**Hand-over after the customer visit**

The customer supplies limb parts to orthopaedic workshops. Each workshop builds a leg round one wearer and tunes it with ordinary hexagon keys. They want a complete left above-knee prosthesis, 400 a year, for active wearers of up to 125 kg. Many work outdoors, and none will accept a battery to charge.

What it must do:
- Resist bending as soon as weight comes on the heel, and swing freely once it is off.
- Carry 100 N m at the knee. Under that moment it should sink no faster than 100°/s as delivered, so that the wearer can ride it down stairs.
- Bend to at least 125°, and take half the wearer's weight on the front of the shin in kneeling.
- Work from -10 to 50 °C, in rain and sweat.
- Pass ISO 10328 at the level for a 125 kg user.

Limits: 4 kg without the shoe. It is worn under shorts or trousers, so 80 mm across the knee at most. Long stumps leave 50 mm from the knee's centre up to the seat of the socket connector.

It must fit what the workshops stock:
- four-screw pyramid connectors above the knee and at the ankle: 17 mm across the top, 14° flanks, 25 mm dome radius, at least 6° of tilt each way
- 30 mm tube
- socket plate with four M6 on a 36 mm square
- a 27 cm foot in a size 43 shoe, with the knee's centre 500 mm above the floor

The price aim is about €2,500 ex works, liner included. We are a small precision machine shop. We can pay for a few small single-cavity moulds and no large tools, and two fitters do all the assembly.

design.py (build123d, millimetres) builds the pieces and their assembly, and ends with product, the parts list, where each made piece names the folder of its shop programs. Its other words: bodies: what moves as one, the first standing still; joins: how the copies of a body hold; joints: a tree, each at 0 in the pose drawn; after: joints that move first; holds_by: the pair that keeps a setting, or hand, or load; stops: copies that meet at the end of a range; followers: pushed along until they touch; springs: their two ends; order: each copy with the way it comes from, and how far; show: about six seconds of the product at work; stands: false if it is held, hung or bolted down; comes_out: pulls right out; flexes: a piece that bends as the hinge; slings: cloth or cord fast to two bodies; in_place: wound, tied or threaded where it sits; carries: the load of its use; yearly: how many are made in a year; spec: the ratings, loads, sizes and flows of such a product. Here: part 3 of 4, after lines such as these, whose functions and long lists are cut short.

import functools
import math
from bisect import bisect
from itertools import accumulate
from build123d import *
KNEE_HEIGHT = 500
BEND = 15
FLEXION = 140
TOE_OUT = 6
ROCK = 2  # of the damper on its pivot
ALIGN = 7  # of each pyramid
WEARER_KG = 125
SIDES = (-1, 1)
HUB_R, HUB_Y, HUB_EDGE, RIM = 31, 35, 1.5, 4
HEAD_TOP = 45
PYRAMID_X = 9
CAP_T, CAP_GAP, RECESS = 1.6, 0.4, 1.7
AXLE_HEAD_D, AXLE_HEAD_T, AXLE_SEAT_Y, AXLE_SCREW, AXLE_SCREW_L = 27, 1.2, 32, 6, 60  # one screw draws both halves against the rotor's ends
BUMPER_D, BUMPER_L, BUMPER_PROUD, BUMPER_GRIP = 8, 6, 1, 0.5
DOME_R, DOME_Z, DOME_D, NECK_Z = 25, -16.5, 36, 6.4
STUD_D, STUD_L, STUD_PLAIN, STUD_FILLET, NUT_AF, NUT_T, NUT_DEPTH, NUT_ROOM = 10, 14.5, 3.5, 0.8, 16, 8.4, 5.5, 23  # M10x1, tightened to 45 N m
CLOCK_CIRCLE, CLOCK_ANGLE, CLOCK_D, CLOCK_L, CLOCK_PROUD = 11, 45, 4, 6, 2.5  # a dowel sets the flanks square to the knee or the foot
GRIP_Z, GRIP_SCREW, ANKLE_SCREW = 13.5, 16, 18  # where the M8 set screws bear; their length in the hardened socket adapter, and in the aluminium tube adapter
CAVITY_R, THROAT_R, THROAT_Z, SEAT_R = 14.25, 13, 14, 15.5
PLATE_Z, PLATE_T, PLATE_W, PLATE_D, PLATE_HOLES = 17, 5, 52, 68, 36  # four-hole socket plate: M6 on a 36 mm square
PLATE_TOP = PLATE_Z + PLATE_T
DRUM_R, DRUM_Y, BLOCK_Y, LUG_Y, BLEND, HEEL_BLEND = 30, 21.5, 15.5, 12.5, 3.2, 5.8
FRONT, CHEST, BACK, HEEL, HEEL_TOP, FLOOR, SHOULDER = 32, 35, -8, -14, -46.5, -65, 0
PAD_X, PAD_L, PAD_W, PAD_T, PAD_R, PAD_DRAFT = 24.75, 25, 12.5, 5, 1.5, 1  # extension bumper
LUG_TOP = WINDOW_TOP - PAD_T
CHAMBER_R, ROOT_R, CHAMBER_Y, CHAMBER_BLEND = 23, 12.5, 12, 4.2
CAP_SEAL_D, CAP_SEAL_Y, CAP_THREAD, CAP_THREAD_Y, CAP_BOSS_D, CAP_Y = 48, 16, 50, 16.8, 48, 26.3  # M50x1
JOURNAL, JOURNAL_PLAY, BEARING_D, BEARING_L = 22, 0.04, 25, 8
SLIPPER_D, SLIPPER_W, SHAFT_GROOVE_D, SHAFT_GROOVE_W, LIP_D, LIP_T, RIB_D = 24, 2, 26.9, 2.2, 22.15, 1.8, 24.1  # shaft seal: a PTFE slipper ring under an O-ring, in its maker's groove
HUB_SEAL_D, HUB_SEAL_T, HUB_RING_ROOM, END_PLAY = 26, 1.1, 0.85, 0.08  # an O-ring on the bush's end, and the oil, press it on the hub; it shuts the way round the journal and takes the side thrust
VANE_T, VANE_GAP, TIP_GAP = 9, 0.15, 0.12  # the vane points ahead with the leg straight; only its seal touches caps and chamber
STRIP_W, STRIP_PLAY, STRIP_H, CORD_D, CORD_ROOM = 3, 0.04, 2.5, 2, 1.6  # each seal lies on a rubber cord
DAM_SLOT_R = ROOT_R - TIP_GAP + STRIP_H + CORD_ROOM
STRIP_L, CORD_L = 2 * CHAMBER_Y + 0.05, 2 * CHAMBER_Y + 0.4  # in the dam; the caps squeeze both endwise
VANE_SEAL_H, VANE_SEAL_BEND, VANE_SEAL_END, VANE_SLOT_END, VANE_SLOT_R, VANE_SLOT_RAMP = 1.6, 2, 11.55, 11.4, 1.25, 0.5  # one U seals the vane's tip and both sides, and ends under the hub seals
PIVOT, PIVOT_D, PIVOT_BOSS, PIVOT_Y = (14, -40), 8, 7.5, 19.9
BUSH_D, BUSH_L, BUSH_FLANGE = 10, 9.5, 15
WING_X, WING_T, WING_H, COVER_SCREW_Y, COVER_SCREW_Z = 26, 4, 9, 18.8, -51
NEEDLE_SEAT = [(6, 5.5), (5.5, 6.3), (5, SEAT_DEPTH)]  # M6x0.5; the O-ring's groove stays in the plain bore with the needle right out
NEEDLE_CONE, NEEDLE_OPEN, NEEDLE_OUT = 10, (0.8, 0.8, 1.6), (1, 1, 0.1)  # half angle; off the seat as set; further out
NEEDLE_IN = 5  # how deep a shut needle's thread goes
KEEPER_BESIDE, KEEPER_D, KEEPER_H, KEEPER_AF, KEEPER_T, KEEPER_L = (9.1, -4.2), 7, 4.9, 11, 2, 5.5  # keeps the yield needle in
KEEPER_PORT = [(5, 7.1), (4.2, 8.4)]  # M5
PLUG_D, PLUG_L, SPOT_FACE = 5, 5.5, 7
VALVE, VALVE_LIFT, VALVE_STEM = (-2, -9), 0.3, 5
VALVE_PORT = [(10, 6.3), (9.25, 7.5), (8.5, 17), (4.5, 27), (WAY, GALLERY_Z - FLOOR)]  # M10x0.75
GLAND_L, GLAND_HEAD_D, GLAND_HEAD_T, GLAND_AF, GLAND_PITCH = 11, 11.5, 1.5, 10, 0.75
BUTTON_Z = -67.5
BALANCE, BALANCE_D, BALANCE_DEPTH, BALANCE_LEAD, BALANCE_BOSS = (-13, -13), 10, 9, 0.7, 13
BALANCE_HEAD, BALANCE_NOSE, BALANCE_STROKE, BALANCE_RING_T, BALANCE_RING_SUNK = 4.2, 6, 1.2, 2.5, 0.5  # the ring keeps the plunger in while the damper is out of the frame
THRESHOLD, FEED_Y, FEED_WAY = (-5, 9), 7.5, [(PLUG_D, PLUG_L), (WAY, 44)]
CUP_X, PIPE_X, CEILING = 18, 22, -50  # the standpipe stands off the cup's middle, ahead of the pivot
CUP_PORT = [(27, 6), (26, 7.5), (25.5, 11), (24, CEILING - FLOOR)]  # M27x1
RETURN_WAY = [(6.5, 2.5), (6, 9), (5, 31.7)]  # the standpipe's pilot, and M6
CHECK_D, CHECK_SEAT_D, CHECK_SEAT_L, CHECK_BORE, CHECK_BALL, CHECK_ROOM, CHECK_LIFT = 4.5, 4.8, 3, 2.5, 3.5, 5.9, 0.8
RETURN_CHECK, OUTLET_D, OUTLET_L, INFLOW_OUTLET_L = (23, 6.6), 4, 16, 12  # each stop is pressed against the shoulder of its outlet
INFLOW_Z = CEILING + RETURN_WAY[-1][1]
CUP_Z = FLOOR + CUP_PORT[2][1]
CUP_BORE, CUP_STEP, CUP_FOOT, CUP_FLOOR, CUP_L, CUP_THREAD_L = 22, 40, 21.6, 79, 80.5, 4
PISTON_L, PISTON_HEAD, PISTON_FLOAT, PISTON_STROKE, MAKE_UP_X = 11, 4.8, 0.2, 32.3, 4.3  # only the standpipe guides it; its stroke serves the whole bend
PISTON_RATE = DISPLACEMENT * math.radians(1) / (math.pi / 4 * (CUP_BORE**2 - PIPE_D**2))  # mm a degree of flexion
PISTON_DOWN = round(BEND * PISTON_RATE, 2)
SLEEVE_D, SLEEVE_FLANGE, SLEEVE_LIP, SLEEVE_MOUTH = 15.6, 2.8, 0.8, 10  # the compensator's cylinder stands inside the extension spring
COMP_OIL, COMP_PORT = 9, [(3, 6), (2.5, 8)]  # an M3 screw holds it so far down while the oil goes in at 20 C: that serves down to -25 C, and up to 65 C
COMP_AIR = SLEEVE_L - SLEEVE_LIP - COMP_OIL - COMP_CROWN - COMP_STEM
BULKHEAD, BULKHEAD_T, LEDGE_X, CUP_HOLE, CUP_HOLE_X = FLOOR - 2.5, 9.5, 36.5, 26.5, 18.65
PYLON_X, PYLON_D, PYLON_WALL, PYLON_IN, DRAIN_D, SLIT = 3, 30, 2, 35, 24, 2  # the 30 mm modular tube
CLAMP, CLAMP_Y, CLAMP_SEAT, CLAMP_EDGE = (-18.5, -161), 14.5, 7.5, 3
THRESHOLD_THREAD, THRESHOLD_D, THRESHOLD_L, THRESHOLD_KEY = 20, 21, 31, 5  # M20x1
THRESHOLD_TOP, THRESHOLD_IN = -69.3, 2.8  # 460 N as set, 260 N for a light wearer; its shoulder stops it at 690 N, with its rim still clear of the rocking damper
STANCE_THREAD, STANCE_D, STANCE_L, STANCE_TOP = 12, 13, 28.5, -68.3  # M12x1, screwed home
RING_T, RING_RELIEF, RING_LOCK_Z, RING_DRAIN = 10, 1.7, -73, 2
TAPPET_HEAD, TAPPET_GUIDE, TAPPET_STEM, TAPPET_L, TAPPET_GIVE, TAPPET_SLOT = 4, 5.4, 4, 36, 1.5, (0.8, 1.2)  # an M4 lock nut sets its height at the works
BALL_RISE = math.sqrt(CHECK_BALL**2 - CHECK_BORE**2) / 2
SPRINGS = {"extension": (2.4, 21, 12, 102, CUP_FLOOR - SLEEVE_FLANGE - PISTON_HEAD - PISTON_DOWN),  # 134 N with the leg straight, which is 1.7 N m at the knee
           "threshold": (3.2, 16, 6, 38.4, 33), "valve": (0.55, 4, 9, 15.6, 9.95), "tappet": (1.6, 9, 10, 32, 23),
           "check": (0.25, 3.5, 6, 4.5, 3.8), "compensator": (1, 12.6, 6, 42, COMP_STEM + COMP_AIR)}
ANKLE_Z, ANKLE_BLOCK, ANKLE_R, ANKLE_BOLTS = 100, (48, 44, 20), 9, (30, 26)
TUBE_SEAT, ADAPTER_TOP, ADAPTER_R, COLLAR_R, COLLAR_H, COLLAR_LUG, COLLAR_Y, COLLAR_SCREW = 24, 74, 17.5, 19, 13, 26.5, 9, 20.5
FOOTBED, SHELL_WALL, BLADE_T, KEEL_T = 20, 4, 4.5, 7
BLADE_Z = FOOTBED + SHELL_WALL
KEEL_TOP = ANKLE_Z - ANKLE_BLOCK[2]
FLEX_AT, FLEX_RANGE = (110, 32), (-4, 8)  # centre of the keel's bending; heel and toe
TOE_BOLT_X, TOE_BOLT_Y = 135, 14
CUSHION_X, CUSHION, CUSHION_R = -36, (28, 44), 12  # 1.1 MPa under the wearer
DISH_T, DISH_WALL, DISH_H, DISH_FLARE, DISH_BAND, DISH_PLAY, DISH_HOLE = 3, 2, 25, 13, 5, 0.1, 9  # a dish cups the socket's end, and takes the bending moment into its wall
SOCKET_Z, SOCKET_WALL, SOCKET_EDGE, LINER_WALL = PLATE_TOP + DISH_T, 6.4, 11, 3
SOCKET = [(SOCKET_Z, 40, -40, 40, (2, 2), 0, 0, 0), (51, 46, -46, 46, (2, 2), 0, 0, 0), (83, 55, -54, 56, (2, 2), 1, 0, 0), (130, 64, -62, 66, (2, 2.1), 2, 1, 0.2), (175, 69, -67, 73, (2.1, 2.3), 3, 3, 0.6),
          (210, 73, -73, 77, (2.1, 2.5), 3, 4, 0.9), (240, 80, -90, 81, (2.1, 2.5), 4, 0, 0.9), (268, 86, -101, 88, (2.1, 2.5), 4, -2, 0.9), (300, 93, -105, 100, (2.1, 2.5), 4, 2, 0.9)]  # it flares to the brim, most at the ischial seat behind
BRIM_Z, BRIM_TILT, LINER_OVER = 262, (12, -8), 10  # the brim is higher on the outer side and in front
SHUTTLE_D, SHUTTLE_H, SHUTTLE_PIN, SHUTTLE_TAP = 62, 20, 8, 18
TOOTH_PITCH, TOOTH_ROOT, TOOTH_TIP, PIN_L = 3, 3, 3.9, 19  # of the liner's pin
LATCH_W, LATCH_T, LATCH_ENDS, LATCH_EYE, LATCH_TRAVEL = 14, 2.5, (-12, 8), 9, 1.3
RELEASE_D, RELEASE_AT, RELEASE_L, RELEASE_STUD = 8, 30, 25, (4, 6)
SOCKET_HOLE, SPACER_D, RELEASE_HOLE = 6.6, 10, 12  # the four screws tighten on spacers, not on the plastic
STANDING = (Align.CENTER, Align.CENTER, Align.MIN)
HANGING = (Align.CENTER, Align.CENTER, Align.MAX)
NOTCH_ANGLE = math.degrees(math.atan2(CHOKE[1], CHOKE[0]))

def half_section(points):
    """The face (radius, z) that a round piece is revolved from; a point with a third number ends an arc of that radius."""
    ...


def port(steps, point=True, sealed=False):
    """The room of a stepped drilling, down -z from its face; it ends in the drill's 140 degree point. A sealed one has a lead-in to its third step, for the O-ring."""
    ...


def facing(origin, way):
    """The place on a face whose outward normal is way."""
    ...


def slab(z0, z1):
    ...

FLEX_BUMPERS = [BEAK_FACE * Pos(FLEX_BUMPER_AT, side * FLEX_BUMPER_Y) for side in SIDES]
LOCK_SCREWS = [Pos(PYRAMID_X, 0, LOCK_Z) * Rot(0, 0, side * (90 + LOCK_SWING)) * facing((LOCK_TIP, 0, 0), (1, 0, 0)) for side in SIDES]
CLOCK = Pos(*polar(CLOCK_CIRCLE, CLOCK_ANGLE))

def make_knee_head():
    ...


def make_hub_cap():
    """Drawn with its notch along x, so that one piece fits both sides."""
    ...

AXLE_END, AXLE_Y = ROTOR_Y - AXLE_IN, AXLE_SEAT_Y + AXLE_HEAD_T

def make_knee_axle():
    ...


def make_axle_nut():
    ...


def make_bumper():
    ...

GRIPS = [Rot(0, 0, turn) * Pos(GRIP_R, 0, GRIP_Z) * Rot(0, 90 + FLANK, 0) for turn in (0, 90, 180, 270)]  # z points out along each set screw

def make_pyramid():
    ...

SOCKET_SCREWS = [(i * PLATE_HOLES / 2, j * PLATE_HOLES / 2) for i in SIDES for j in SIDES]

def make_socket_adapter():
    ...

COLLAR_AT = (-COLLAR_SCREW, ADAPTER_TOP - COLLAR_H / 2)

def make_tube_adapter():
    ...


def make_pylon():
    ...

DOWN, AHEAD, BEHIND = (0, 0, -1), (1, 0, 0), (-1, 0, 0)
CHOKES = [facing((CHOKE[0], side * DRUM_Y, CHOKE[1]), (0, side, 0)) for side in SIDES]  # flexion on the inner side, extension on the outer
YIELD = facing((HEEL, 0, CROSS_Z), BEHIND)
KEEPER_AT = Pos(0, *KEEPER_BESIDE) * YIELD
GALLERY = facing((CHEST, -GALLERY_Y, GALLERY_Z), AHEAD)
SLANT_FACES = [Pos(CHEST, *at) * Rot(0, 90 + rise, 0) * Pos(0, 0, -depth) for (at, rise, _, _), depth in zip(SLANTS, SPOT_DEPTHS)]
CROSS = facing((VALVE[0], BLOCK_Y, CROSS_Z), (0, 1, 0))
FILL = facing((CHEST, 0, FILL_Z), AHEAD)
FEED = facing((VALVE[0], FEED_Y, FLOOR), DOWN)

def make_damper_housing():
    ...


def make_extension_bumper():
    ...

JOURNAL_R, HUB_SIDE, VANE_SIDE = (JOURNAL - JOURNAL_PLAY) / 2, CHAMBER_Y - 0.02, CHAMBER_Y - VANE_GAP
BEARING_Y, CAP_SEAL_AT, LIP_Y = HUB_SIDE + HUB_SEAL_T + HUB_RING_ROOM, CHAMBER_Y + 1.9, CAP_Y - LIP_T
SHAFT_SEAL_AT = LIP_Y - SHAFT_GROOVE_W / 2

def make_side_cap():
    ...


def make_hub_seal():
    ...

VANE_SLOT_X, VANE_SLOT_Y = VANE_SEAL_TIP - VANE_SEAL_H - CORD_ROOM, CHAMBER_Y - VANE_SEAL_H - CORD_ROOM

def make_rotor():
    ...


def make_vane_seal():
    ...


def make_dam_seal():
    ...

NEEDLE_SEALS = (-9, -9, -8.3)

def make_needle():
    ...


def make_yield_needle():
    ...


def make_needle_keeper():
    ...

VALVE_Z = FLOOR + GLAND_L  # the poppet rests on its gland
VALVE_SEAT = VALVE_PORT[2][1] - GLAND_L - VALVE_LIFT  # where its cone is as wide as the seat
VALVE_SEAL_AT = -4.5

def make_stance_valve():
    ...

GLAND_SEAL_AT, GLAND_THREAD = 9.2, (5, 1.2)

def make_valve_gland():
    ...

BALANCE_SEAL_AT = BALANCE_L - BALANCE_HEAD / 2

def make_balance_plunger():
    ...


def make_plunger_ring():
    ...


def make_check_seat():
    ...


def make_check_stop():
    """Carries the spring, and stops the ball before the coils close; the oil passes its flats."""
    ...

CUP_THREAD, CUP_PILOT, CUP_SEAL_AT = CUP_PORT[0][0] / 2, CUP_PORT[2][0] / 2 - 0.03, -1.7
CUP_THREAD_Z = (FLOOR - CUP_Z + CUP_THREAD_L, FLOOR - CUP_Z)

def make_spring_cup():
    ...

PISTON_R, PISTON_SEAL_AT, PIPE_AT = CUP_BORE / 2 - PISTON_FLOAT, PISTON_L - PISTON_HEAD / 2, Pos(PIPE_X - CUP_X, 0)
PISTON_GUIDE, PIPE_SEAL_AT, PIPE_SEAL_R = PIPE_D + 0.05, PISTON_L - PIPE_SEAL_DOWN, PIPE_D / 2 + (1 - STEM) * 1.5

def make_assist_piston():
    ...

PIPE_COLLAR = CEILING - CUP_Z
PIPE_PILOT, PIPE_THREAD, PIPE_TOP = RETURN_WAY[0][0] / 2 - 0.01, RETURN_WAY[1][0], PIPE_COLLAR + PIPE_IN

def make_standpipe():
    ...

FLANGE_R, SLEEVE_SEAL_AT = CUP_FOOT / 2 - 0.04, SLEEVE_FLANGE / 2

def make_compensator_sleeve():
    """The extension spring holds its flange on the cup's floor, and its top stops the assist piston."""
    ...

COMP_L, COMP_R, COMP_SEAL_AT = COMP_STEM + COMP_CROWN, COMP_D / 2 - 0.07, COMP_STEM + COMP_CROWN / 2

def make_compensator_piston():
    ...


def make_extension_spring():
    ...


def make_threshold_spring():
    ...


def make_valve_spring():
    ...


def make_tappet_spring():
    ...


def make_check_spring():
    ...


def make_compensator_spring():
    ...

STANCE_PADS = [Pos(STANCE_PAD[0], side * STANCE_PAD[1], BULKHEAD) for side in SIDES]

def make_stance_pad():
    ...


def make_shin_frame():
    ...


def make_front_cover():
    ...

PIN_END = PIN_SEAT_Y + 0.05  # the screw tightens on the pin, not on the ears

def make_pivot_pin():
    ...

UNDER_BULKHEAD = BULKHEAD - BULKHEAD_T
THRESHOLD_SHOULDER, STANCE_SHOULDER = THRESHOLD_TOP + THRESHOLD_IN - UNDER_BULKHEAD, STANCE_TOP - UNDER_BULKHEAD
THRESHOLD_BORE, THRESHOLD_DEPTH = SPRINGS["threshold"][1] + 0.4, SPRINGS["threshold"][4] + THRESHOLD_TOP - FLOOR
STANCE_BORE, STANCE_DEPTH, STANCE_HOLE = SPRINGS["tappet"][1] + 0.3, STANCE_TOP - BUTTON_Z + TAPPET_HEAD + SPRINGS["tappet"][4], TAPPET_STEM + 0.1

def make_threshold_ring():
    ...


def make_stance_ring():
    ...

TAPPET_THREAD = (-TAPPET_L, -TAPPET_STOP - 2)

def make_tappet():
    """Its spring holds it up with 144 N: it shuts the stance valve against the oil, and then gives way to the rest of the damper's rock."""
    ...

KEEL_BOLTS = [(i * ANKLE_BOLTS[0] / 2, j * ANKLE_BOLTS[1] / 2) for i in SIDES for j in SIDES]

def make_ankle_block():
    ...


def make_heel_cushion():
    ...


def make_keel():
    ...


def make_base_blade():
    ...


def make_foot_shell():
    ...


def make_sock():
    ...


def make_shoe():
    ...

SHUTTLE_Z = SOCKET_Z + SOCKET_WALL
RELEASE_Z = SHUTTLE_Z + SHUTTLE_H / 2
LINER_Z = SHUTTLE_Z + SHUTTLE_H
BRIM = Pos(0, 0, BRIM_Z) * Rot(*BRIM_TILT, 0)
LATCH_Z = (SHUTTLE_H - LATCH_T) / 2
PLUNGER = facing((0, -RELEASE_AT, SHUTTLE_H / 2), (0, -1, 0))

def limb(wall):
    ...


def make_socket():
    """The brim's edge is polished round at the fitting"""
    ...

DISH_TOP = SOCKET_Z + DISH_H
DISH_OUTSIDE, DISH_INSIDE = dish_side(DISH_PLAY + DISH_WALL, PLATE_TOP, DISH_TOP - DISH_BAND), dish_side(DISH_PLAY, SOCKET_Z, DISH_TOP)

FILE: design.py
SOCKET_DISH = [(CAVITY_R, PLATE_TOP), *DISH_OUTSIDE, (DISH_OUTSIDE[2][0], DISH_TOP), DISH_INSIDE[2], DISH_INSIDE[1][:2], (*DISH_INSIDE[0], -DISH_INSIDE[1][2]), (CAVITY_R, SOCKET_Z)]
RELEASE_WAY = facing((0, -SOCKET[1][1] - DISH_WALL, RELEASE_Z), (0, -1, 0))


def make_socket_dish():
    with BuildPart() as dish:
        revolve(half_section(SOCKET_DISH), Axis.Z)
        with Locations([(x, y, SOCKET_Z) for x, y in SOCKET_SCREWS]):
            Hole(SOCKET_HOLE / 2, DISH_T)
        add(RELEASE_WAY * port([(DISH_HOLE, 10)], False), mode=Mode.SUBTRACT)
    return dish.part


SOCKET_SPACER = [(SOCKET_HOLE / 2, 0), (SPACER_D / 2 - 0.05, 0), (SPACER_D / 2 - 0.05, SOCKET_WALL - 0.3), (SPACER_D / 2 - 0.35, SOCKET_WALL), (SOCKET_HOLE / 2, SOCKET_WALL)]


def make_socket_spacer():
    with BuildPart() as spacer:
        revolve(half_section(SOCKET_SPACER), Axis.Z)
    return spacer.part


def make_liner():
    with BuildPart() as liner:
        add(limb(SOCKET_WALL + 0.3) & slab(LINER_Z, 400))
        add(limb(SOCKET_WALL + LINER_WALL) & slab(LINER_Z + 14, 400), mode=Mode.SUBTRACT)
        split(bisect_by=Plane(BRIM).offset(LINER_OVER), keep=Keep.BOTTOM)
        with Locations((0, 0, LINER_Z)):
            Cylinder(5, 9, align=STANDING, mode=Mode.SUBTRACT)  # M10
    return liner.part


def make_liner_pin():
    """Each tooth has a ramp below, which pushes the latch aside, and a square face above."""
    faces = [LATCH_Z - SHUTTLE_H + k * TOOTH_PITCH for k in range(-1, 3)]
    teeth = [p for z in faces for p in ((TOOTH_ROOT, z - TOOTH_PITCH), (TOOTH_TIP, z - 0.3), (TOOTH_TIP, z))]
    with BuildPart() as pin:
        revolve(half_section([(0, -PIN_L), (2, -PIN_L), *teeth, (TOOTH_ROOT, faces[-1]), (TOOTH_TIP, faces[-1] + TOOTH_PITCH - 0.3), (TOOTH_TIP, -2), (8, -2), (8, 0), (5, 0), (5, 8), (0, 8)]), Axis.Z)
    return pin.part


def make_shuttle_lock():
    """The latch's spring lies inside"""
    near, far = LATCH_ENDS
    with BuildPart() as lock:
        Cylinder(SHUTTLE_D / 2, SHUTTLE_H, align=STANDING)
        with Locations((0, 0, SHUTTLE_H)):
            CounterBoreHole(SHUTTLE_PIN / 2, 8.5, 2)
        with Locations(SOCKET_SCREWS):
            Cylinder(3, SHUTTLE_TAP, align=STANDING, mode=Mode.SUBTRACT)  # M6
        with Locations((0, near, SHUTTLE_H / 2)):
            Box(LATCH_W + 0.1, far - near + LATCH_TRAVEL, LATCH_T + 0.1, align=(Align.CENTER, Align.MIN, Align.CENTER), mode=Mode.SUBTRACT)
        with Locations(PLUNGER * Pos(0, 0, -RELEASE_AT - near - LATCH_TRAVEL - 0.2)):
            Cylinder(RELEASE_D / 2 + 0.05, SHUTTLE_D, align=STANDING, mode=Mode.SUBTRACT)
    return lock.part


def make_shuttle_latch():
    """The far edge of its eye drops behind a tooth of the pin; the plunger pushes it clear."""
    near, far = LATCH_ENDS
    with BuildPart() as latch:
        with Locations((0, near, LATCH_Z)):
            Box(LATCH_W, far - near, LATCH_T, align=(Align.CENTER, Align.MIN, Align.MIN))
        with Locations((0, TOOTH_ROOT + 0.05 - LATCH_EYE / 2, LATCH_Z)):
            Cone(LATCH_EYE / 2, LATCH_EYE / 2 + TOOTH_TIP - TOOTH_ROOT, LATCH_T, align=STANDING, mode=Mode.SUBTRACT)
        with Locations(PLUNGER):
            Cylinder(RELEASE_D / 2, RELEASE_AT + near, align=HANGING)
            Cylinder(RELEASE_STUD[0] / 2, RELEASE_STUD[1] + 2, align=HANGING, mode=Mode.SUBTRACT)  # M4
    return latch.part


def make_release_button():
    r, length = RELEASE_STUD[0] / 2, RELEASE_STUD[1]
    with BuildPart() as button:
        revolve(half_section([(0, -length), (r, -length), (r, 0), (RELEASE_D / 2, 0), (RELEASE_D / 2, RELEASE_L - 5), (7, RELEASE_L - 5), (7, RELEASE_L - 1), (6, RELEASE_L), (0, RELEASE_L)]), Axis.Z)
    return button.part


# ---------------------------------------------------------------- standard parts

def socket_screw(d, length, head, key):
    """A screw whose head is the (radius, z) points given, with a hexagon socket."""
    top = max(p[1] for p in head)
    with BuildPart() as screw:
        revolve(half_section([(0, -length), (0.4 * d, -length), (d / 2, -length + 0.1 * d), *head, (0, top)]), Axis.Z)
        with BuildSketch(Plane.XY.offset(top)):
            RegularPolygon(key / 2, 6, major_radius=False)
        extrude(amount=-0.4 * d, mode=Mode.SUBTRACT)
    return screw.part


def make_cap_screw(d, length):
    r = {5: 4.25, 6: 5}[d]
    return socket_screw(d, length, [(d / 2, 0), (r, 0), (r, 0.9 * d), (r - 0.1 * d, d)], d - 1)


def make_button_screw(d, length):
    r, key = {4: (3.8, 2.5), 5: (4.75, 3), 6: (5.25, 4)}[d]
    return socket_screw(d, length, [(d / 2, 0), (r, 0), (r, 0.08 * d), (0.4 * r + 0.1, 0.55 * d, r)], key)


def make_countersunk_screw(d, length):
    return socket_screw(d, length, [(d / 2, -0.62 * d), (1.12 * d, 0)], 4)


def make_set_screw(d, length):
    return socket_screw(d, length, [(d / 2, -0.4), (d / 2 - 0.4, 0)], d / 2)


def make_tapping_screw(d=2.9, length=13):
    with BuildPart() as screw:
        revolve(half_section([(0, -length), (0.3, -length), (d / 2, -length + 2.3), (d / 2, 0), (2.75, 0), (2.75, 1.4), (1.8, 2.4), (0, 2.4)]), Axis.Z)
        with Locations((0, 0, 2.4)):
            Box(3, 0.6, 2.4, mode=Mode.SUBTRACT)
            Box(0.6, 3, 2.4, mode=Mode.SUBTRACT)
    return screw.part


def make_ring(bore, outside, thick):
    with BuildPart() as ring:
        Cylinder(outside / 2, thick, align=STANDING)
        Cylinder(bore / 2, thick, align=STANDING, mode=Mode.SUBTRACT)
    return ring.part


def make_lock_nut(d):
    across, flats, height = {4: (7, 3.6, 5), 6: (10, 5.2, 7)}[d]
    with BuildPart() as nut:
        with BuildSketch():
            RegularPolygon(across / 2, 6, major_radius=False)
        extrude(amount=flats)
        Cone(0.49 * across, 0.44 * across, height, align=STANDING)
        Hole(d / 2)
    return nut.part


def make_pyramid_nut():
    with BuildPart() as nut:
        with BuildSketch():
            RegularPolygon(NUT_AF / 2, 6, major_radius=False)
        extrude(amount=NUT_T)
        revolve(half_section([(STUD_D / 2, 0), (7.8, 0), (9.5, 1), (9.5, NUT_T - 1), (7.8, NUT_T), (STUD_D / 2, NUT_T)]), Axis.Z, mode=Mode.INTERSECT)
    return nut.part


def make_dowel():
    with BuildPart() as dowel:
        Cylinder(CLOCK_D / 2, CLOCK_L, align=STANDING)
        chamfer(dowel.edges().filter_by(GeomType.CIRCLE), 0.4)
    return dowel.part


def make_o_ring(bore, cord):
    with BuildPart() as ring:
        Torus((bore + cord) / 2, cord / 2)
    return ring.part


def make_ball():
    with BuildPart() as ball:
        Sphere(CHECK_BALL / 2)
    return ball.part


def make_seal_cord():
    with BuildPart() as cord:
        Cylinder(CORD_D / 2, CORD_L)
    return cord.part


CORD_X, CORD_Y, CORD_BEND = VANE_SLOT_X + CORD_ROOM / 2, VANE_SLOT_Y + CORD_ROOM / 2, VANE_SEAL_BEND - CORD_ROOM / 2
VANE_CORD_L = 2 * (CORD_X - VANE_SLOT_END + CORD_Y) - (4 - math.pi) * CORD_BEND


def make_vane_cord():
    """As it lies round the vane."""
    with BuildPart() as cord:
        with BuildLine(Plane.XZ):
            FilletPolyline((VANE_SLOT_END, CORD_Y), (CORD_X, CORD_Y), (CORD_X, -CORD_Y), (VANE_SLOT_END, -CORD_Y), radius=CORD_BEND)
        with BuildSketch(Plane.YZ.offset(VANE_SLOT_END)):
            with Locations((0, CORD_Y)):
                Circle(CORD_D / 2)
        sweep()
    return cord.part


def make_expander_plug():
    with BuildPart() as plug:
        Cylinder(PLUG_D / 2 + 0.04, PLUG_L, align=HANGING)  # as expanded
        chamfer(plug.edges().group_by(Axis.Z)[0], 0.3)
        Cylinder(1.6, 0.8, align=HANGING, mode=Mode.SUBTRACT)
    return plug.part

def make_knee_bush():
    r, outer = JOURNAL / 2, BEARING_D / 2
    with BuildPart() as bush:
        revolve(half_section([(r + 0.3, 0), (outer - 0.2, 0), (outer, 0.6), (outer, BEARING_L - 0.6), (outer - 0.2, BEARING_L), (r + 0.3, BEARING_L), (r, BEARING_L - 0.3), (r, 0.3)]), Axis.Z)
    return bush.part


def make_pivot_bush():
    r = PIVOT_D / 2
    with BuildPart() as bush:
        revolve(half_section([(r, 1 - BUSH_L), (BUSH_D / 2 - 0.2, 1 - BUSH_L), (BUSH_D / 2, 1.6 - BUSH_L), (BUSH_D / 2, 0), (BUSH_FLANGE / 2, 0), (BUSH_FLANGE / 2, 1), (r + 0.9, 1), (r, 0.1, 0.9)]), Axis.Z)
    return bush.part


# ---------------------------------------------------------------- places

KNEE = Pos(0, 0, KNEE_HEIGHT)
THIGH = KNEE * Rot(0, -BEND, 0)
TOP = THIGH * Pos(PYRAMID_X, 0, HEAD_TOP)
FOOT = Pos(PYLON_X, 0) * Rot(0, 0, TOE_OUT)
ANKLE = FOOT * Pos(0, 0, ANKLE_Z)
ROTOR = THIGH * Plane.XZ.location
DAM = KNEE * Plane.XZ.location * Rot(0, 0, -90)
OUTWARD = [Plane(origin=(0, 0, 0), x_dir=(1, 0, 0), z_dir=(0, side, 0)).location for side in SIDES]
PIN = KNEE * Pos(PIVOT[0], 0, PIVOT[1])
CUP = KNEE * Pos(CUP_X, 0, CUP_Z)
PISTON_AT = CUP * Pos(0, 0, -PISTON_L - PISTON_DOWN)
SLEEVE_AT = CUP * Pos(0, 0, -CUP_FLOOR)
COMP_AT = SLEEVE_AT * Pos(0, 0, COMP_AIR)
VALVE_AT = KNEE * Pos(*VALVE, VALVE_Z)
TAPPET_AT = KNEE * Pos(*VALVE, BUTTON_Z)
STANCE_AT = KNEE * Pos(*VALVE, STANCE_TOP)
BALANCE_AT = KNEE * Pos(*BALANCE, BULKHEAD)
SHUTTLE_AT = TOP * Pos(0, 0, SHUTTLE_Z)
CHECKS = [place * Pos(0, 0, CHECK_SEAT_L) for place in (KNEE * Pos(*RETURN_CHECK, CEILING), PISTON_AT * Pos(-MAKE_UP_X, 0), KNEE * Pos(PIPE_X, 0, INFLOW_Z))]  # each on its ball's seat
NEEDLES = [KNEE * place for place in (*CHOKES, YIELD)]
PLUGS = [KNEE * place for place in (GALLERY, *SLANT_FACES, CROSS, FEED)]

if __name__ == "__main__":
    pyramid, side_cap, hub_cap, needle, bumper, check_seat = make_pyramid(), make_side_cap(), make_hub_cap(), make_needle(), make_bumper(), make_check_seat()
    small_ring, washer = make_o_ring(3.3, 1), make_ring(6.4, 12, 1.6)
    assembly = Compound(children=[
        KNEE * make_shin_frame(),  # Shin frame-1
        KNEE * make_front_cover(),  # Front cover-1
        KNEE * make_damper_housing(),  # Damper housing-1
        THIGH * make_knee_head(),  # Knee head-1
        *[THIGH * Rot(0, -NOTCH_ANGLE, 0) * out * Pos(0, 0, HUB_Y - RECESS) * hub_cap for out in OUTWARD],  # Hub cap
        THIGH * OUTWARD[0] * make_knee_axle(),  # Knee axle-1
        THIGH * OUTWARD[1] * make_axle_nut(),  # Axle nut-1
        THIGH * OUTWARD[0] * Pos(0, 0, AXLE_Y) * make_countersunk_screw(AXLE_SCREW, AXLE_SCREW_L),  # Axle screw-1
        ROTOR * make_rotor(),  # Rotor-1
        ROTOR * make_vane_seal(),  # Vane seal-1
        ROTOR * make_vane_cord(),  # Vane cord-1
        DAM * Pos(ROOT_R - TIP_GAP + STRIP_H / 2, 0) * make_dam_seal(),  # Dam seal-1
        DAM * Pos(DAM_SLOT_R - CORD_ROOM / 2, 0) * make_seal_cord(),  # Seal cord-1
        *[KNEE * out * side_cap for out in OUTWARD],  # Side cap
        *[KNEE * out * Pos(0, 0, CAP_SEAL_AT) * make_o_ring(45, 1.5) for out in OUTWARD],  # Cap O-ring
        *[KNEE * out * Pos(0, 0, LIP_Y - SLIPPER_W) * make_ring(2 * JOURNAL_R, SLIPPER_D, SLIPPER_W) for out in OUTWARD],  # Shaft seal
        *[KNEE * out * Pos(0, 0, SHAFT_SEAL_AT) * make_o_ring(23.52, 1.78) for out in OUTWARD],  # Shaft O-ring
        *[KNEE * out * Pos(0, 0, HUB_SIDE) * make_hub_seal() for out in OUTWARD],  # Hub seal
        *[KNEE * out * Pos(0, 0, BEARING_Y - HUB_RING_ROOM / 2) * make_o_ring(23, 1) for out in OUTWARD],  # Hub O-ring
        *[KNEE * out * Pos(0, 0, BEARING_Y) * make_knee_bush() for out in OUTWARD],  # Knee bush
        *[place * needle for place in NEEDLES[:2]],  # Needle
        NEEDLES[2] * make_yield_needle(),  # Yield needle-1
        *[place * Pos(0, 0, seal) * small_ring for place, seal in zip(NEEDLES, NEEDLE_SEALS)],  # Stem O-ring
        VALVE_AT * Pos(0, 0, VALVE_SEAL_AT) * small_ring,  # Stem O-ring-4
        KNEE * KEEPER_AT * make_needle_keeper(),  # Needle keeper-1
        VALVE_AT * make_stance_valve(),  # Stance valve-1
        VALVE_AT * Pos(0, 0, VALVE_SEAT + 0.35) * make_valve_spring(),  # Valve spring-1
        KNEE * Pos(*VALVE, FLOOR) * make_valve_gland(),  # Valve gland-1
        KNEE * Pos(*VALVE, FLOOR + GLAND_SEAL_AT) * make_o_ring(6.7, 1),  # Gland O-ring-1
        BALANCE_AT * make_balance_plunger(),  # Balance plunger-1
        BALANCE_AT * Pos(0, 0, BALANCE_SEAL_AT) * make_o_ring(7.2, 1.5),  # Plunger O-ring-1
        KNEE * Pos(*BALANCE, FLOOR + BALANCE_RING_SUNK) * make_plunger_ring(),  # Plunger ring-1
        *[place * Pos(0, 0, -CHECK_SEAT_L) * check_seat for place in CHECKS],  # Check seat
        *[place * Pos(0, 0, CHECK_ROOM) * make_check_stop() for place in CHECKS],  # Check stop
        *[place * Pos(0, 0, BALL_RISE) * make_ball() for place in CHECKS],  # Check ball
        *[place * Pos(0, 0, CHECK_ROOM - SPRINGS["check"][4]) * make_check_spring() for place in CHECKS],  # Check spring
        *[place * make_expander_plug() for place in PLUGS],  # Expander plug
        KNEE * FILL * make_ring(4.2, 7.9, 1),  # Sealing ring-1
        KNEE * FILL * Pos(0, 0, 1) * make_button_screw(4, 6),  # Fill screw-1
        CUP * make_spring_cup(),  # Spring cup-1
        CUP * Pos(0, 0, CUP_SEAL_AT) * make_o_ring(23.5, 1),  # Cup O-ring-1
        CUP * PIPE_AT * make_standpipe(),  # Standpipe-1
        PISTON_AT * make_assist_piston(),  # Assist piston-1
        PISTON_AT * Pos(0, 0, PISTON_SEAL_AT) * make_o_ring(18, 2),  # Piston O-ring-1
        PISTON_AT * PIPE_AT * Pos(0, 0, PIPE_SEAL_AT) * make_o_ring(4.8, 1.5),  # Pipe O-ring-1
        SLEEVE_AT * Pos(0, 0, SLEEVE_FLANGE) * make_extension_spring(),  # Extension spring-1
        SLEEVE_AT * make_compensator_sleeve(),  # Compensator sleeve-1
        SLEEVE_AT * Pos(0, 0, SLEEVE_SEAL_AT) * make_o_ring(20, 1),  # Sleeve O-ring-1
        COMP_AT * make_compensator_piston(),  # Compensator piston-1
        COMP_AT * Pos(0, 0, COMP_SEAL_AT) * make_o_ring(11, 1.5),  # Compensator O-ring-1
        SLEEVE_AT * make_compensator_spring(),  # Compensator spring-1
        KNEE * Pos(PAD_X, 0, LUG_TOP) * make_extension_bumper(),  # Extension bumper-1
        *[THIGH * place * Pos(0, 0, BUMPER_PROUD) * bumper for place in FLEX_BUMPERS],  # Bumper
        *[KNEE * facing((WING_X, side * COVER_SCREW_Y, COVER_SCREW_Z), BEHIND) * make_tapping_screw() for side in SIDES],  # Cover screw
        *[PIN * out * Pos(0, 0, PIVOT_Y) * make_pivot_bush() for out in OUTWARD],  # Pivot bush
        PIN * OUTWARD[0] * make_pivot_pin(),  # Pivot pin-1
        PIN * OUTWARD[1] * Pos(0, 0, PIN_END) * make_button_screw(5, 8),  # Pivot screw, thread lock-1
        *[KNEE * place * make_stance_pad() for place in STANCE_PADS],  # Stance pad
        KNEE * Pos(*THRESHOLD, THRESHOLD_TOP) * make_threshold_ring(),  # Threshold ring-1
        KNEE * Pos(*THRESHOLD, THRESHOLD_TOP - THRESHOLD_DEPTH) * make_threshold_spring(),  # Threshold spring-1
        STANCE_AT * make_stance_ring(),  # Stance ring-1
        TAPPET_AT * make_tappet(),  # Tappet-1
        STANCE_AT * Pos(0, 0, -STANCE_DEPTH) * make_tappet_spring(),  # Tappet spring-1
        STANCE_AT * facing((0, 0, -STANCE_L), DOWN) * make_lock_nut(TAPPET_STEM),  # Tappet nut-1
        *[KNEE * facing((x - d / 2 - 5, y, RING_LOCK_Z), BEHIND) * make_set_screw(4, 5) for (x, y), d in ((THRESHOLD, THRESHOLD_THREAD), (VALVE, STANCE_THREAD))],  # Ring lock screw
        KNEE * facing((CLAMP[0], CLAMP_SEAT, CLAMP[1]), (0, 1, 0)) * make_cap_screw(6, 20),  # Knee clamp screw-1
        *[place * pyramid for place in (TOP, ANKLE)],  # Pyramid
        *[place * Pos(0, 0, -NUT_DEPTH - NUT_T) * make_pyramid_nut() for place in (TOP, ANKLE)],  # Pyramid nut
        *[place * CLOCK * Pos(0, 0, CLOCK_PROUD - CLOCK_L) * make_dowel() for place in (TOP, ANKLE)],  # Dowel
        *[THIGH * place * Pos(0, 0, 16) * make_set_screw(6, 16) for place in LOCK_SCREWS],  # Head lock screw
        *[TOP * grip * Pos(0, 0, GRIP_SCREW) * make_set_screw(8, GRIP_SCREW) for grip in GRIPS],  # Alignment screw
        *[ANKLE * grip * Pos(0, 0, ANKLE_SCREW) * make_set_screw(8, ANKLE_SCREW) for grip in GRIPS],  # Ankle alignment screw
        TOP * make_socket_adapter(),  # Socket adapter-1
        TOP * make_socket_dish(),  # Socket dish-1
        TOP * make_socket(),  # Socket-1
        *[TOP * Pos(x, y, SOCKET_Z) * make_socket_spacer() for x, y in SOCKET_SCREWS],  # Socket spacer
        SHUTTLE_AT * make_shuttle_lock(),  # Shuttle lock-1
        SHUTTLE_AT * make_shuttle_latch(),  # Shuttle latch-1
        SHUTTLE_AT * PLUNGER * make_release_button(),  # Release button-1
        *[TOP * facing((x, y, PLATE_Z), DOWN) * make_countersunk_screw(6, 30) for x, y in SOCKET_SCREWS],  # Socket screw
        TOP * make_liner(),  # Liner-1
        TOP * Pos(0, 0, LINER_Z) * make_liner_pin(),  # Liner pin-1
        Pos(PYLON_X, 0, ANKLE_Z + TUBE_SEAT) * make_pylon(),  # Pylon-1
        ANKLE * make_tube_adapter(),  # Tube adapter-1
        ANKLE * facing((COLLAR_AT[0], COLLAR_Y - 2, COLLAR_AT[1]), (0, 1, 0)) * make_cap_screw(5, 16),  # Ankle clamp screw-1
        ANKLE * make_ankle_block(),  # Ankle block-1
        FOOT * make_keel(),  # Keel-1
        FOOT * make_base_blade(),  # Base blade-1
        FOOT * Pos(CUSHION_X, 0, BLADE_Z + BLADE_T) * make_heel_cushion(),  # Heel cushion-1
        *[FOOT * facing((x, y, KEEL_TOP - KEEL_T), DOWN) * washer for x, y in KEEL_BOLTS],  # Keel washer
        *[FOOT * facing((x, y, KEEL_TOP - KEEL_T - 1.6), DOWN) * make_button_screw(6, 20) for x, y in KEEL_BOLTS],  # Keel bolt
        *[FOOT * facing((TOE_BOLT_X, side * TOE_BOLT_Y, BLADE_Z), DOWN) * make_countersunk_screw(6, 20) for side in SIDES],  # Toe bolt
        *[FOOT * Pos(TOE_BOLT_X, side * TOE_BOLT_Y, BLADE_Z + BLADE_T + 5) * washer for side in SIDES],  # Toe washer
        *[FOOT * Pos(TOE_BOLT_X, side * TOE_BOLT_Y, BLADE_Z + BLADE_T + 6.6) * make_lock_nut(6) for side in SIDES],  # Toe nut
        FOOT * make_foot_shell(),  # Foot shell-1
        FOOT * make_sock(),  # Sock-1
        FOOT * make_shoe(),  # Shoe-1
    ])


def copies(name, count, first=1):
    return [f"{name}-{k}" for k in range(first, first + count)]


def point(place, x=0, y=0, z=0):
    return [round(v, 3) for v in (place * Pos(x, y, z)).position]


def way(place, x=0, y=0, z=1):
    return [round(v, 4) for v in (place * Pos(x, y, z)).position - place.position]


def thread(male, d, pitch, z0, z1, place=Location()):
    return {"male": male, "d": d, "pitch": pitch, "from": point(place, z=z0), "to": point(place, z=z1)}


def made(material, finish, *threads, **more):
    return {"material": material, "finish": finish, **({"threads": list(threads)} if threads else {}), **more}


ALUMINIUM, STAINLESS, HARD_STAINLESS = "aluminium 7075-T6", "stainless steel 303", "stainless steel 420"
MADE = {
    "Shin frame": made(ALUMINIUM, "#1b1c20 paint", *[thread(False, d, 1, BULKHEAD, UNDER_BULKHEAD, Pos(*at)) for at, d in ((THRESHOLD, THRESHOLD_THREAD), (VALVE, STANCE_THREAD))]),
    "Front cover": made("PC-ABS", "#a3203a plastic"),
    "Damper housing": made(ALUMINIUM, "#34353a anodised", *[thread(False, CAP_THREAD, 1, DRUM_Y, CAP_THREAD_Y, out) for out in OUTWARD], *[thread(False, 6, 0.5, 0, -NEEDLE_SEAT[0][1], p) for p in (*CHOKES, YIELD)],
                           thread(False, VALVE_PORT[0][0], GLAND_PITCH, FLOOR, FLOOR + VALVE_PORT[0][1], Pos(*VALVE)), thread(False, CUP_PORT[0][0], 1, FLOOR, FLOOR + CUP_PORT[0][1], Pos(CUP_X, 0)),
                           thread(False, PIPE_THREAD, 1, CEILING + RETURN_WAY[0][1], CEILING + RETURN_WAY[1][1], Pos(PIPE_X, 0)),
                           thread(False, 5, 0.8, 0, -KEEPER_PORT[0][1], KEEPER_AT)),
    "Knee head": made(ALUMINIUM, "aluminium"),
    "Hub cap": made("PC-ABS", "#141418 plastic"),
    "Knee axle": made(HARD_STAINLESS, "stainless steel"),
    "Axle nut": made(HARD_STAINLESS, "stainless steel"),
    "Rotor": made(HARD_STAINLESS, "stainless steel"),
    **{f"{name} seal": made("PTFE", "#2a2a2c plastic") for name in ("Vane", "Dam", "Hub")},  # filled with carbon and graphite
    "Side cap": made(ALUMINIUM, "aluminium", thread(True, CAP_THREAD, 1, CAP_THREAD_Y + 0.2, DRUM_Y)),
    **{name: made(STAINLESS, "blackened steel", thread(True, 6, 0.5, lift - 0.8, lift - NEEDLE_IN)) for name, lift in (("Needle", NEEDLE_OPEN[0]), ("Yield needle", NEEDLE_OPEN[2]))},
    "Needle keeper": made(STAINLESS, "stainless steel", thread(True, 5, 0.8, -1.2, -KEEPER_L)),
    "Stance valve": made(HARD_STAINLESS, "stainless steel"),
    "Valve gland": made("brass C360", "brass", thread(True, VALVE_PORT[0][0], GLAND_PITCH, *GLAND_THREAD)),
    "Balance plunger": made("acetal (POM)", "black plastic"),
    "Plunger ring": made("brass C360", "brass"),
    "Check seat": made("brass C360", "brass"),
    "Check stop": made("brass C360", "brass"),
    "Spring cup": made(ALUMINIUM, "aluminium", thread(True, CUP_PORT[0][0], 1, *CUP_THREAD_Z)),
    "Standpipe": made(STAINLESS, "stainless steel", thread(True, PIPE_THREAD, 1, PIPE_COLLAR + RETURN_WAY[0][1], PIPE_TOP)),
    "Assist piston": made(ALUMINIUM, "aluminium"),
    "Compensator sleeve": made(ALUMINIUM, "aluminium"),
    "Compensator piston": made("acetal (POM)", "white plastic"),
    **{f"{name.capitalize()} spring": made("spring steel", "zinc steel" if name in ("threshold", "tappet", "compensator") else "bright steel") for name in SPRINGS},  # the bright ones lie in oil
    "Extension bumper": made("TPU", "black rubber"),  # 95 Shore A
    "Bumper": made("TPU", "black rubber"),  # 95 Shore A
    "Pivot pin": made(HARD_STAINLESS, "stainless steel"),
    "Stance pad": made("phenolic laminate", "#5a3a22 plastic"),
    "Threshold ring": made(STAINLESS, "stainless steel", thread(True, THRESHOLD_THREAD, 1, 0, RING_RELIEF - THRESHOLD_SHOULDER)),
    "Stance ring": made(STAINLESS, "stainless steel", thread(True, STANCE_THREAD, 1, 0, RING_RELIEF - STANCE_SHOULDER)),
    "Tappet": made(HARD_STAINLESS, "stainless steel", thread(True, TAPPET_STEM, 0.7, *TAPPET_THREAD)),
    "Pyramid": made(HARD_STAINLESS, "stainless steel", thread(True, STUD_D, 1, -STUD_PLAIN, -STUD_L)),
    "Socket adapter": made(HARD_STAINLESS, "stainless steel"),
    "Socket dish": made(ALUMINIUM, "#18181b anodised"),
    "Socket spacer": made(STAINLESS, "stainless steel"),
    "Socket": made("PP", "#18181b plastic"),  # vacuum-formed over the model of the limb
    "Pylon": made(ALUMINIUM, "aluminium"),
    "Tube adapter": made(ALUMINIUM, "aluminium"),
    "Ankle block": made(ALUMINIUM, "aluminium"),
    "Heel cushion": made("foam", "#2b2d5c foam"),  # microcellular polyurethane of 650 kg/m3, which gives a fifth under 1.1 MPa
}
LINED, SHUTTLE = "mild steel strip with sintered bronze and PTFE lining", "four-hole shuttle lock with a sprung latch, for a ratchet pin, 62 x 20"
BOUGHT = {
    "Knee bush": {"bought": "wrapped composite bush 22 x 25 x 8", "material": LINED, "finish": "tin-plated steel", "grams": 6.6},
    "Shaft seal": {"bought": "rotary slipper ring for a 22 shaft and a 26.9 x 2.2 groove, filled PTFE, 350 bar", "material": "PTFE", "finish": "#2a2a2c plastic", "grams": 0.3},
    "Pivot bush": {"bought": "flanged composite bush 8 x 10 x 9.5, flange 15", "material": LINED, "finish": "tin-plated steel", "grams": 2.75},
    **{f"{name} O-ring": {"bought": f"ORING {size}", "material": "rubber NBR"} for name, size in (("Cap", "45x1.5"), ("Stem", "3.3x1"), ("Gland", "6.7x1"))},  # 90 Shore A, for stance pressure
    **{f"{name} O-ring": {"bought": f"ORING {size}", "material": "rubber NBR"} for name, size in (("Hub", "23x1"), ("Shaft", "23.52x1.78"))},  # 70 Shore A, behind PTFE
    **{f"{name} O-ring": {"bought": f"ORING {size}", "material": "rubber NBR"}
       for name, size in (("Plunger", "7.2x1.5"), ("Cup", "23.5x1"), ("Piston", "18x2"), ("Pipe", "4.8x1.5"), ("Sleeve", "20x1"), ("Compensator", "11x1.5"))},  # 70 Shore A
    "Seal cord": {"bought": f"NBR round cord 2 mm, cut to {CORD_L:g}", "material": "rubber NBR", "finish": "black rubber", "grams": 0.1},
    "Vane cord": {"bought": f"NBR round cord 2 mm, cut to {VANE_CORD_L:.1f}", "material": "rubber NBR", "finish": "black rubber", "grams": 0.15},
    "Check ball": {"bought": "BALL 3.5"},
    "Expander plug": {"bought": "ball expander sealing plug 5 x 5.5, 350 bar", "material": "stainless steel 303", "finish": "stainless steel", "grams": 0.8},
    "Sealing ring": {"bought": "flat sealing ring DIN 7603 4 x 8 x 1, copper, for M4", "material": "copper", "finish": "copper", "grams": 0.3},
    "Fill screw": {"bought": "ISO7380 M4x6"},
    "Cover screw": {"bought": "TAPPING 2.9x13"},
    "Pivot screw, thread lock": {"bought": "ISO7380 M5x8"},
    "Ring lock screw": {"bought": "set screw M4x5 with a polyamide tip", "material": "stainless steel 303", "finish": "stainless steel", "grams": 0.35, "threads": [thread(True, 4, 0.7, 0, -4.6)]},
    "Knee clamp screw": {"bought": "ISO4762 M6x20"},
    "Head lock screw": {"bought": "ISO4026 M6x16", "finish": "zinc steel"},
    "Alignment screw": {"bought": f"ISO4026 M8x{GRIP_SCREW}", "finish": "zinc steel"},
    "Ankle alignment screw": {"bought": f"ISO4026 M8x{ANKLE_SCREW}", "finish": "zinc steel"},
    "Socket screw": {"bought": "ISO10642 M6x30"},
    "Ankle clamp screw": {"bought": "ISO4762 M5x16"},
    "Axle screw": {"bought": "ISO10642 M6x60"},
    "Pyramid nut": {"bought": "ISO4032 M10x1"},
    "Dowel": {"bought": "ISO2338 4x6"},
    "Tappet nut": {"bought": "ISO10511 M4"},
    "Keel bolt": {"bought": "ISO7380 M6x20"},
    "Toe bolt": {"bought": "ISO10642 M6x20"},
    "Toe nut": {"bought": "ISO7040 M6"},
    **{f"{name} washer": {"bought": "ISO7089 M6"} for name in ("Keel", "Toe")},
    "Shuttle lock": {"bought": SHUTTLE, "material": "PA6-GF30", "finish": "black plastic", "grams": 78, "threads": [thread(False, 6, 1, 0, SHUTTLE_TAP, Pos(x, y)) for x, y in SOCKET_SCREWS]},
    "Shuttle latch": {"bought": SHUTTLE, "material": "hardened stainless steel 420", "finish": "stainless steel", "grams": 11, "threads": [thread(False, RELEASE_STUD[0], 0.7, 0, -RELEASE_STUD[1] - 2, PLUNGER)]},
    "Release button": {"bought": "screw-on release button of a shuttle lock, M4", "material": "stainless steel 303", "finish": "stainless steel", "grams": 14, "threads": [thread(True, RELEASE_STUD[0], 0.7, 0, -RELEASE_STUD[1])]},
    "Liner": {"bought": "silicone locking liner, transfemoral, 3 mm, M10 umbrella", "material": "silicone", "finish": "#8d8f92 rubber", "grams": 400, "threads": [thread(False, 10, 1.5, LINER_Z, LINER_Z + 9)]},
    "Liner pin": {"bought": "ratchet pin M10 for a locking liner", "material": "stainless steel 303", "finish": "stainless steel", "grams": 13, "threads": [thread(True, 10, 1.5, 0, 8)]},
    "Keel": {"bought": "carbon foot keel spring, size 27, 125 kg", "material": "carbon fibre epoxy", "finish": "#202124 plastic", "grams": 98},
    "Base blade": {"bought": "carbon foot base spring, size 27, 125 kg", "material": "carbon fibre epoxy", "finish": "#202124 plastic", "grams": 86},
    "Foot shell": {"bought": "polyurethane foot shell, size 27, left", "material": "polyurethane foam", "finish": "#d9a982 rubber", "grams": 210},
    "Sock": {"bought": "knitted ankle sock, size 43", "material": "fabric", "finish": "black fabric", "grams": 22},
    "Shoe": {"bought": "laced trainer, size 43, left", "material": "fabric and foam rubber", "finish": "#15161a rubber", "grams": 350, "prop": True},
}

UP, INNER, OUTER = (0, 0, 1), (0, -1, 0), (0, 1, 0)
ACROSS = (INNER, OUTER)
GRIP_PLACES = [seat * grip for seat in (TOP, ANKLE) for grip in GRIPS]
GRIP_COPIES = [*copies("Alignment screw", 4), *copies("Ankle alignment screw", 4)]
BACKED_OFF = 3.5 * 360  # frees a pyramid for its whole range; a screw also follows its flank inward, and comes right out
NEEDLE_NAMES, NEEDLE_COPIES = ("flexion needle", "extension needle", "yield needle"), ("Needle-1", "Needle-2", "Yield needle-1")
NEEDLE_SHUT = {name: round(-lift / 0.5 * 360) for name, lift in zip(NEEDLE_NAMES, NEEDLE_OPEN)}
CHECK_BODIES = (("return check", "damper"), ("make-up check", "assist piston"), ("inflow check", "damper"))
REAR_CHAMBER, OVER_PISTON = point(KNEE, x=-(CHAMBER_R + ROOT_R) / 2), point(KNEE, CUP_X - 7, 0, CEILING - 2)
FRONT_CHAMBER, IN_RETURN_WAY = point(KNEE * Rot(0, 30, 0), x=(CHAMBER_R + ROOT_R) / 2), point(KNEE, PIPE_X, 0, INFLOW_Z - 10)
STANCE_BAR, SWING_BAR, KNEE_MOMENT = 330, 35, 100
WEIGHT = round(WEARER_KG * 9.81)


def put(names, way=UP, travel=30, **more):
    return {"put": [names] if isinstance(names, str) else names, "from": list(way), "travel": travel, **more}


def first(*names):
    return {"put": list(names)}


def group(name, *steps):
    return {"group": name, "steps": list(steps)}


def pair(name, travel=30):
    """Two copies that come from the two sides."""
    return [put(f"{name}-{k}", side, travel) for k, side in enumerate(ACROSS, 1)]


def screws(name, places, travel=25):
    return [put(f"{name}-{k}", way(place), travel) for k, place in enumerate(places, 1)]


def check_valve(k):
    return [put(f"Check {name}-{k}", DOWN, 50) for name in ("stop", "spring", "ball", "seat")]


def shut(*needles):
    return {f"{name} needle": NEEDLE_SHUT[f"{name} needle"] for name in needles}


def spring(name, body, foot, other, copy=1):
    """A coil spring that stands on foot."""
    return {"copy": f"{name.capitalize()} spring-{copy}", "from": [body, point(foot)], "to": [other, point(foot, z=SPRINGS[name][4])]}


def bent(degrees):
    """The knee so far from straight, with the assist piston where the oil puts it."""
    return {"knee": degrees - BEND, "assist piston": round(degrees * PISTON_RATE, 2) - PISTON_DOWN}


def alignment(name, on, moves, seat, numbers, pyramid):
    # Its four set screws clamp it; it lifts off only once they are backed out, and turns only as far as they let it
    return {"name": name, "type": "ball", "on": on, "moves": moves, "at": point(seat, z=DOME_Z), "axis": way(seat), "range": {name: [-ALIGN, ALIGN] for name in ("tilt", "lean", "turn")},
            "after": {f"set screw {k}": BACKED_OFF for k in numbers}, "holds_by": [GRIP_COPIES[numbers[0] - 1], pyramid], "lifts_off": True}


# The knee is passive: the hip moves it, oil damps it and a spring extends it. It has no motor, board, cable or supply.
product = {
    "name": "Above-knee leg prosthesis with a rotary hydraulic knee",
    "yearly": 400,
    "pieces": {**{name: {"folder": name.lower().replace(" ", "_"), **entry} for name, entry in MADE.items()}, **BOUGHT},

    "bodies": {
        "foot": ["Shoe-1", "Sock-1", "Foot shell-1", "Base blade-1", *copies("Toe bolt", 2), *copies("Toe washer", 2), *copies("Toe nut", 2)],
        "ankle": ["Keel-1", "Heel cushion-1", "Ankle block-1", "Pyramid-2", "Pyramid nut-2", "Dowel-2", *copies("Keel bolt", 4), *copies("Keel washer", 4)],
        "shin": ["Tube adapter-1", "Ankle clamp screw-1", "Pylon-1", "Shin frame-1", "Knee clamp screw-1", "Pivot pin-1", "Pivot screw, thread lock-1", "Threshold ring-1", "Threshold spring-1",
                 "Stance ring-1", "Tappet spring-1", *copies("Ring lock screw", 2), *copies("Stance pad", 2)],
        "damper": ["Damper housing-1", "Front cover-1", *copies("Cover screw", 2), *copies("Pivot bush", 2), "Extension bumper-1", "Dam seal-1", "Seal cord-1", *copies("Side cap", 2), *copies("Cap O-ring", 2),
                   *copies("Shaft seal", 2), *copies("Shaft O-ring", 2), *copies("Hub seal", 2), *copies("Hub O-ring", 2), *copies("Knee bush", 2),
                   "Valve gland-1", "Gland O-ring-1", "Valve spring-1", "Needle keeper-1", "Plunger ring-1",
                   *[f"Check {name}-{k}" for name in ("seat", "stop", "spring") for k in (1, 3)], *copies("Expander plug", 5), "Sealing ring-1", "Fill screw-1", "Spring cup-1", "Cup O-ring-1", "Standpipe-1",
                   "Extension spring-1", "Compensator sleeve-1", "Sleeve O-ring-1", "Compensator spring-1"],
        "thigh": ["Knee head-1", *copies("Hub cap", 2), "Knee axle-1", "Axle nut-1", "Axle screw-1", "Rotor-1", "Vane seal-1", "Vane cord-1", *copies("Bumper", 2),
                  "Pyramid-1", "Pyramid nut-1", "Dowel-1", *copies("Head lock screw", 2)],
        "socket": ["Socket adapter-1", "Socket dish-1", "Socket-1", *copies("Socket spacer", 4), "Shuttle lock-1", *copies("Socket screw", 4)],
        "latch": ["Shuttle latch-1", "Release button-1"],
        "liner": ["Liner-1", "Liner pin-1"],
        "tappet": ["Tappet-1", "Tappet nut-1"],
        "stance valve": ["Stance valve-1", "Stem O-ring-4"],
        "balance plunger": ["Balance plunger-1", "Plunger O-ring-1"],
        "assist piston": ["Assist piston-1", "Piston O-ring-1", "Pipe O-ring-1", "Check seat-2", "Check stop-2", "Check spring-2"],
        **{name: [f"Check ball-{k}"] for k, (name, _) in enumerate(CHECK_BODIES, 1)},
        "compensator": ["Compensator piston-1", "Compensator O-ring-1"],
        **{name: [copy, f"Stem O-ring-{k}"] for k, (name, copy) in enumerate(zip(NEEDLE_NAMES, NEEDLE_COPIES), 1)},
        **{f"set screw {k}": [copy] for k, copy in enumerate(GRIP_COPIES, 1)},
    },
    "joins": [  # caps, cup, gland, standpipe, keeper, the pyramids' nuts and all screws in metal but the ring lock and fill screws take thread lock, which is not listed
        *[[f"Hub cap-{k}", "Knee head-1", "glue"] for k in (1, 2)], *[[f"Bumper-{k}", "Knee head-1", "press"] for k in (1, 2)],
        ["Extension bumper-1", "Damper housing-1", "press"], *[[f"Knee bush-{k}", f"Side cap-{k}", "press"] for k in (1, 2)],
        *[[half, holder, "press"] for half in ("Knee axle-1", "Axle nut-1") for holder in ("Rotor-1", "Knee head-1")], ["Dowel-1", "Knee head-1", "press"], ["Dowel-2", "Ankle block-1", "press"],
        *[[name, "Damper housing-1", "press"] for name in (*copies("Pivot bush", 2), *copies("Expander plug", 5))],  # the plugs go in free and are then expanded
        *[[f"Check {name}-{k}", holder, "press"] for name in ("seat", "stop") for k, holder in enumerate(("Damper housing-1", "Assist piston-1", "Damper housing-1"), 1)],
        ["Plunger ring-1", "Damper housing-1", "press"], *[[name, "Shin frame-1", "press"] for name in ("Pivot pin-1", *copies("Stance pad", 2))],
        ["Pylon-1", "Shin frame-1", "clamp"], ["Pylon-1", "Tube adapter-1", "clamp"], ["Heel cushion-1", "Keel-1", "glue"],
        ["Sock-1", "Foot shell-1", "press"], ["Sock-1", "Pylon-1", "press"],  # the sock holds by its own stretch
    ],
    "joints": [
        {"name": "foot flexure", "type": "hinge", "on": "foot", "moves": "ankle", "at": point(FOOT, FLEX_AT[0], 0, FLEX_AT[1]), "axis": way(FOOT, 0, 1, 0), "range": list(FLEX_RANGE), "flexes": "Keel-1"},  # the keel bends all along
        alignment("ankle alignment", "ankle", "shin", ANKLE, range(5, 9), "Pyramid-2"),
        {"name": "load pivot", "type": "hinge", "on": "shin", "moves": "damper", "at": point(PIN), "axis": list(INNER), "range": [0, ROCK]},
        {"name": "knee", "type": "hinge", "on": "damper", "moves": "thigh", "at": point(KNEE), "axis": list(INNER), "range": [-BEND, FLEXION - BEND], "holds_by": "load"},
        alignment("socket alignment", "thigh", "socket", TOP, range(1, 5), "Pyramid-1"),
        {"name": "stance valve", "type": "slide", "on": "damper", "moves": "stance valve", "at": point(VALVE_AT), "axis": list(UP), "range": [0, VALVE_LIFT]},
        {"name": "tappet", "type": "slide", "on": "shin", "moves": "tappet", "at": point(TAPPET_AT), "axis": list(DOWN), "range": [0, TAPPET_GIVE]},
        {"name": "balance plunger", "type": "slide", "on": "damper", "moves": "balance plunger", "at": point(BALANCE_AT), "axis": list(UP), "range": [0, BALANCE_STROKE], "holds_by": "load"},  # the oil keeps it on the frame
        {"name": "release", "type": "slide", "on": "socket", "moves": "latch", "at": point(SHUTTLE_AT * PLUNGER), "axis": way(TOP, 0, 1, 0), "range": [0, LATCH_TRAVEL]},
        {"name": "liner", "type": "slide", "on": "socket", "moves": "liner", "at": point(TOP, z=LINER_Z), "axis": way(TOP), "range": [0, round(BRIM_Z - LINER_Z)], "after": {"release": LATCH_TRAVEL}, "comes_out": True,
         "holds_by": ["Shuttle latch-1", "Liner pin-1"]},
        {"name": "assist piston", "type": "slide", "on": "damper", "moves": "assist piston", "at": point(PISTON_AT), "axis": list(DOWN), "range": [-PISTON_DOWN, PISTON_STROKE - PISTON_DOWN], "holds_by": "load"},
        {"name": "compensator", "type": "slide", "on": "damper", "moves": "compensator", "at": point(COMP_AT), "axis": list(DOWN), "range": [-COMP_OIL, COMP_AIR], "holds_by": "load"},
        *[{"name": name, "type": "slide", "on": on, "moves": name, "at": point(place, z=BALL_RISE), "axis": list(UP), "range": [0, CHECK_LIFT], "holds_by": "load"} for (name, on), place in zip(CHECK_BODIES, CHECKS)],
        *[{"name": name, "type": "screw", "on": "damper", "moves": name, "at": point(place), "axis": way(place), "pitch": 0.5, "range": [NEEDLE_SHUT[name], out / 0.5 * 360], "holds_by": [f"Stem O-ring-{k}", "Damper housing-1"]}
          for k, (name, place, out) in enumerate(zip(NEEDLE_NAMES, NEEDLES, NEEDLE_OUT), 1)],
        *[{"name": f"set screw {k}", "type": "screw", "on": "socket" if k < 5 else "shin", "moves": f"set screw {k}", "at": point(place), "axis": way(place), "pitch": 1.25, "range": [0, BACKED_OFF]}
          for k, place in enumerate(GRIP_PLACES, 1)],
    ],
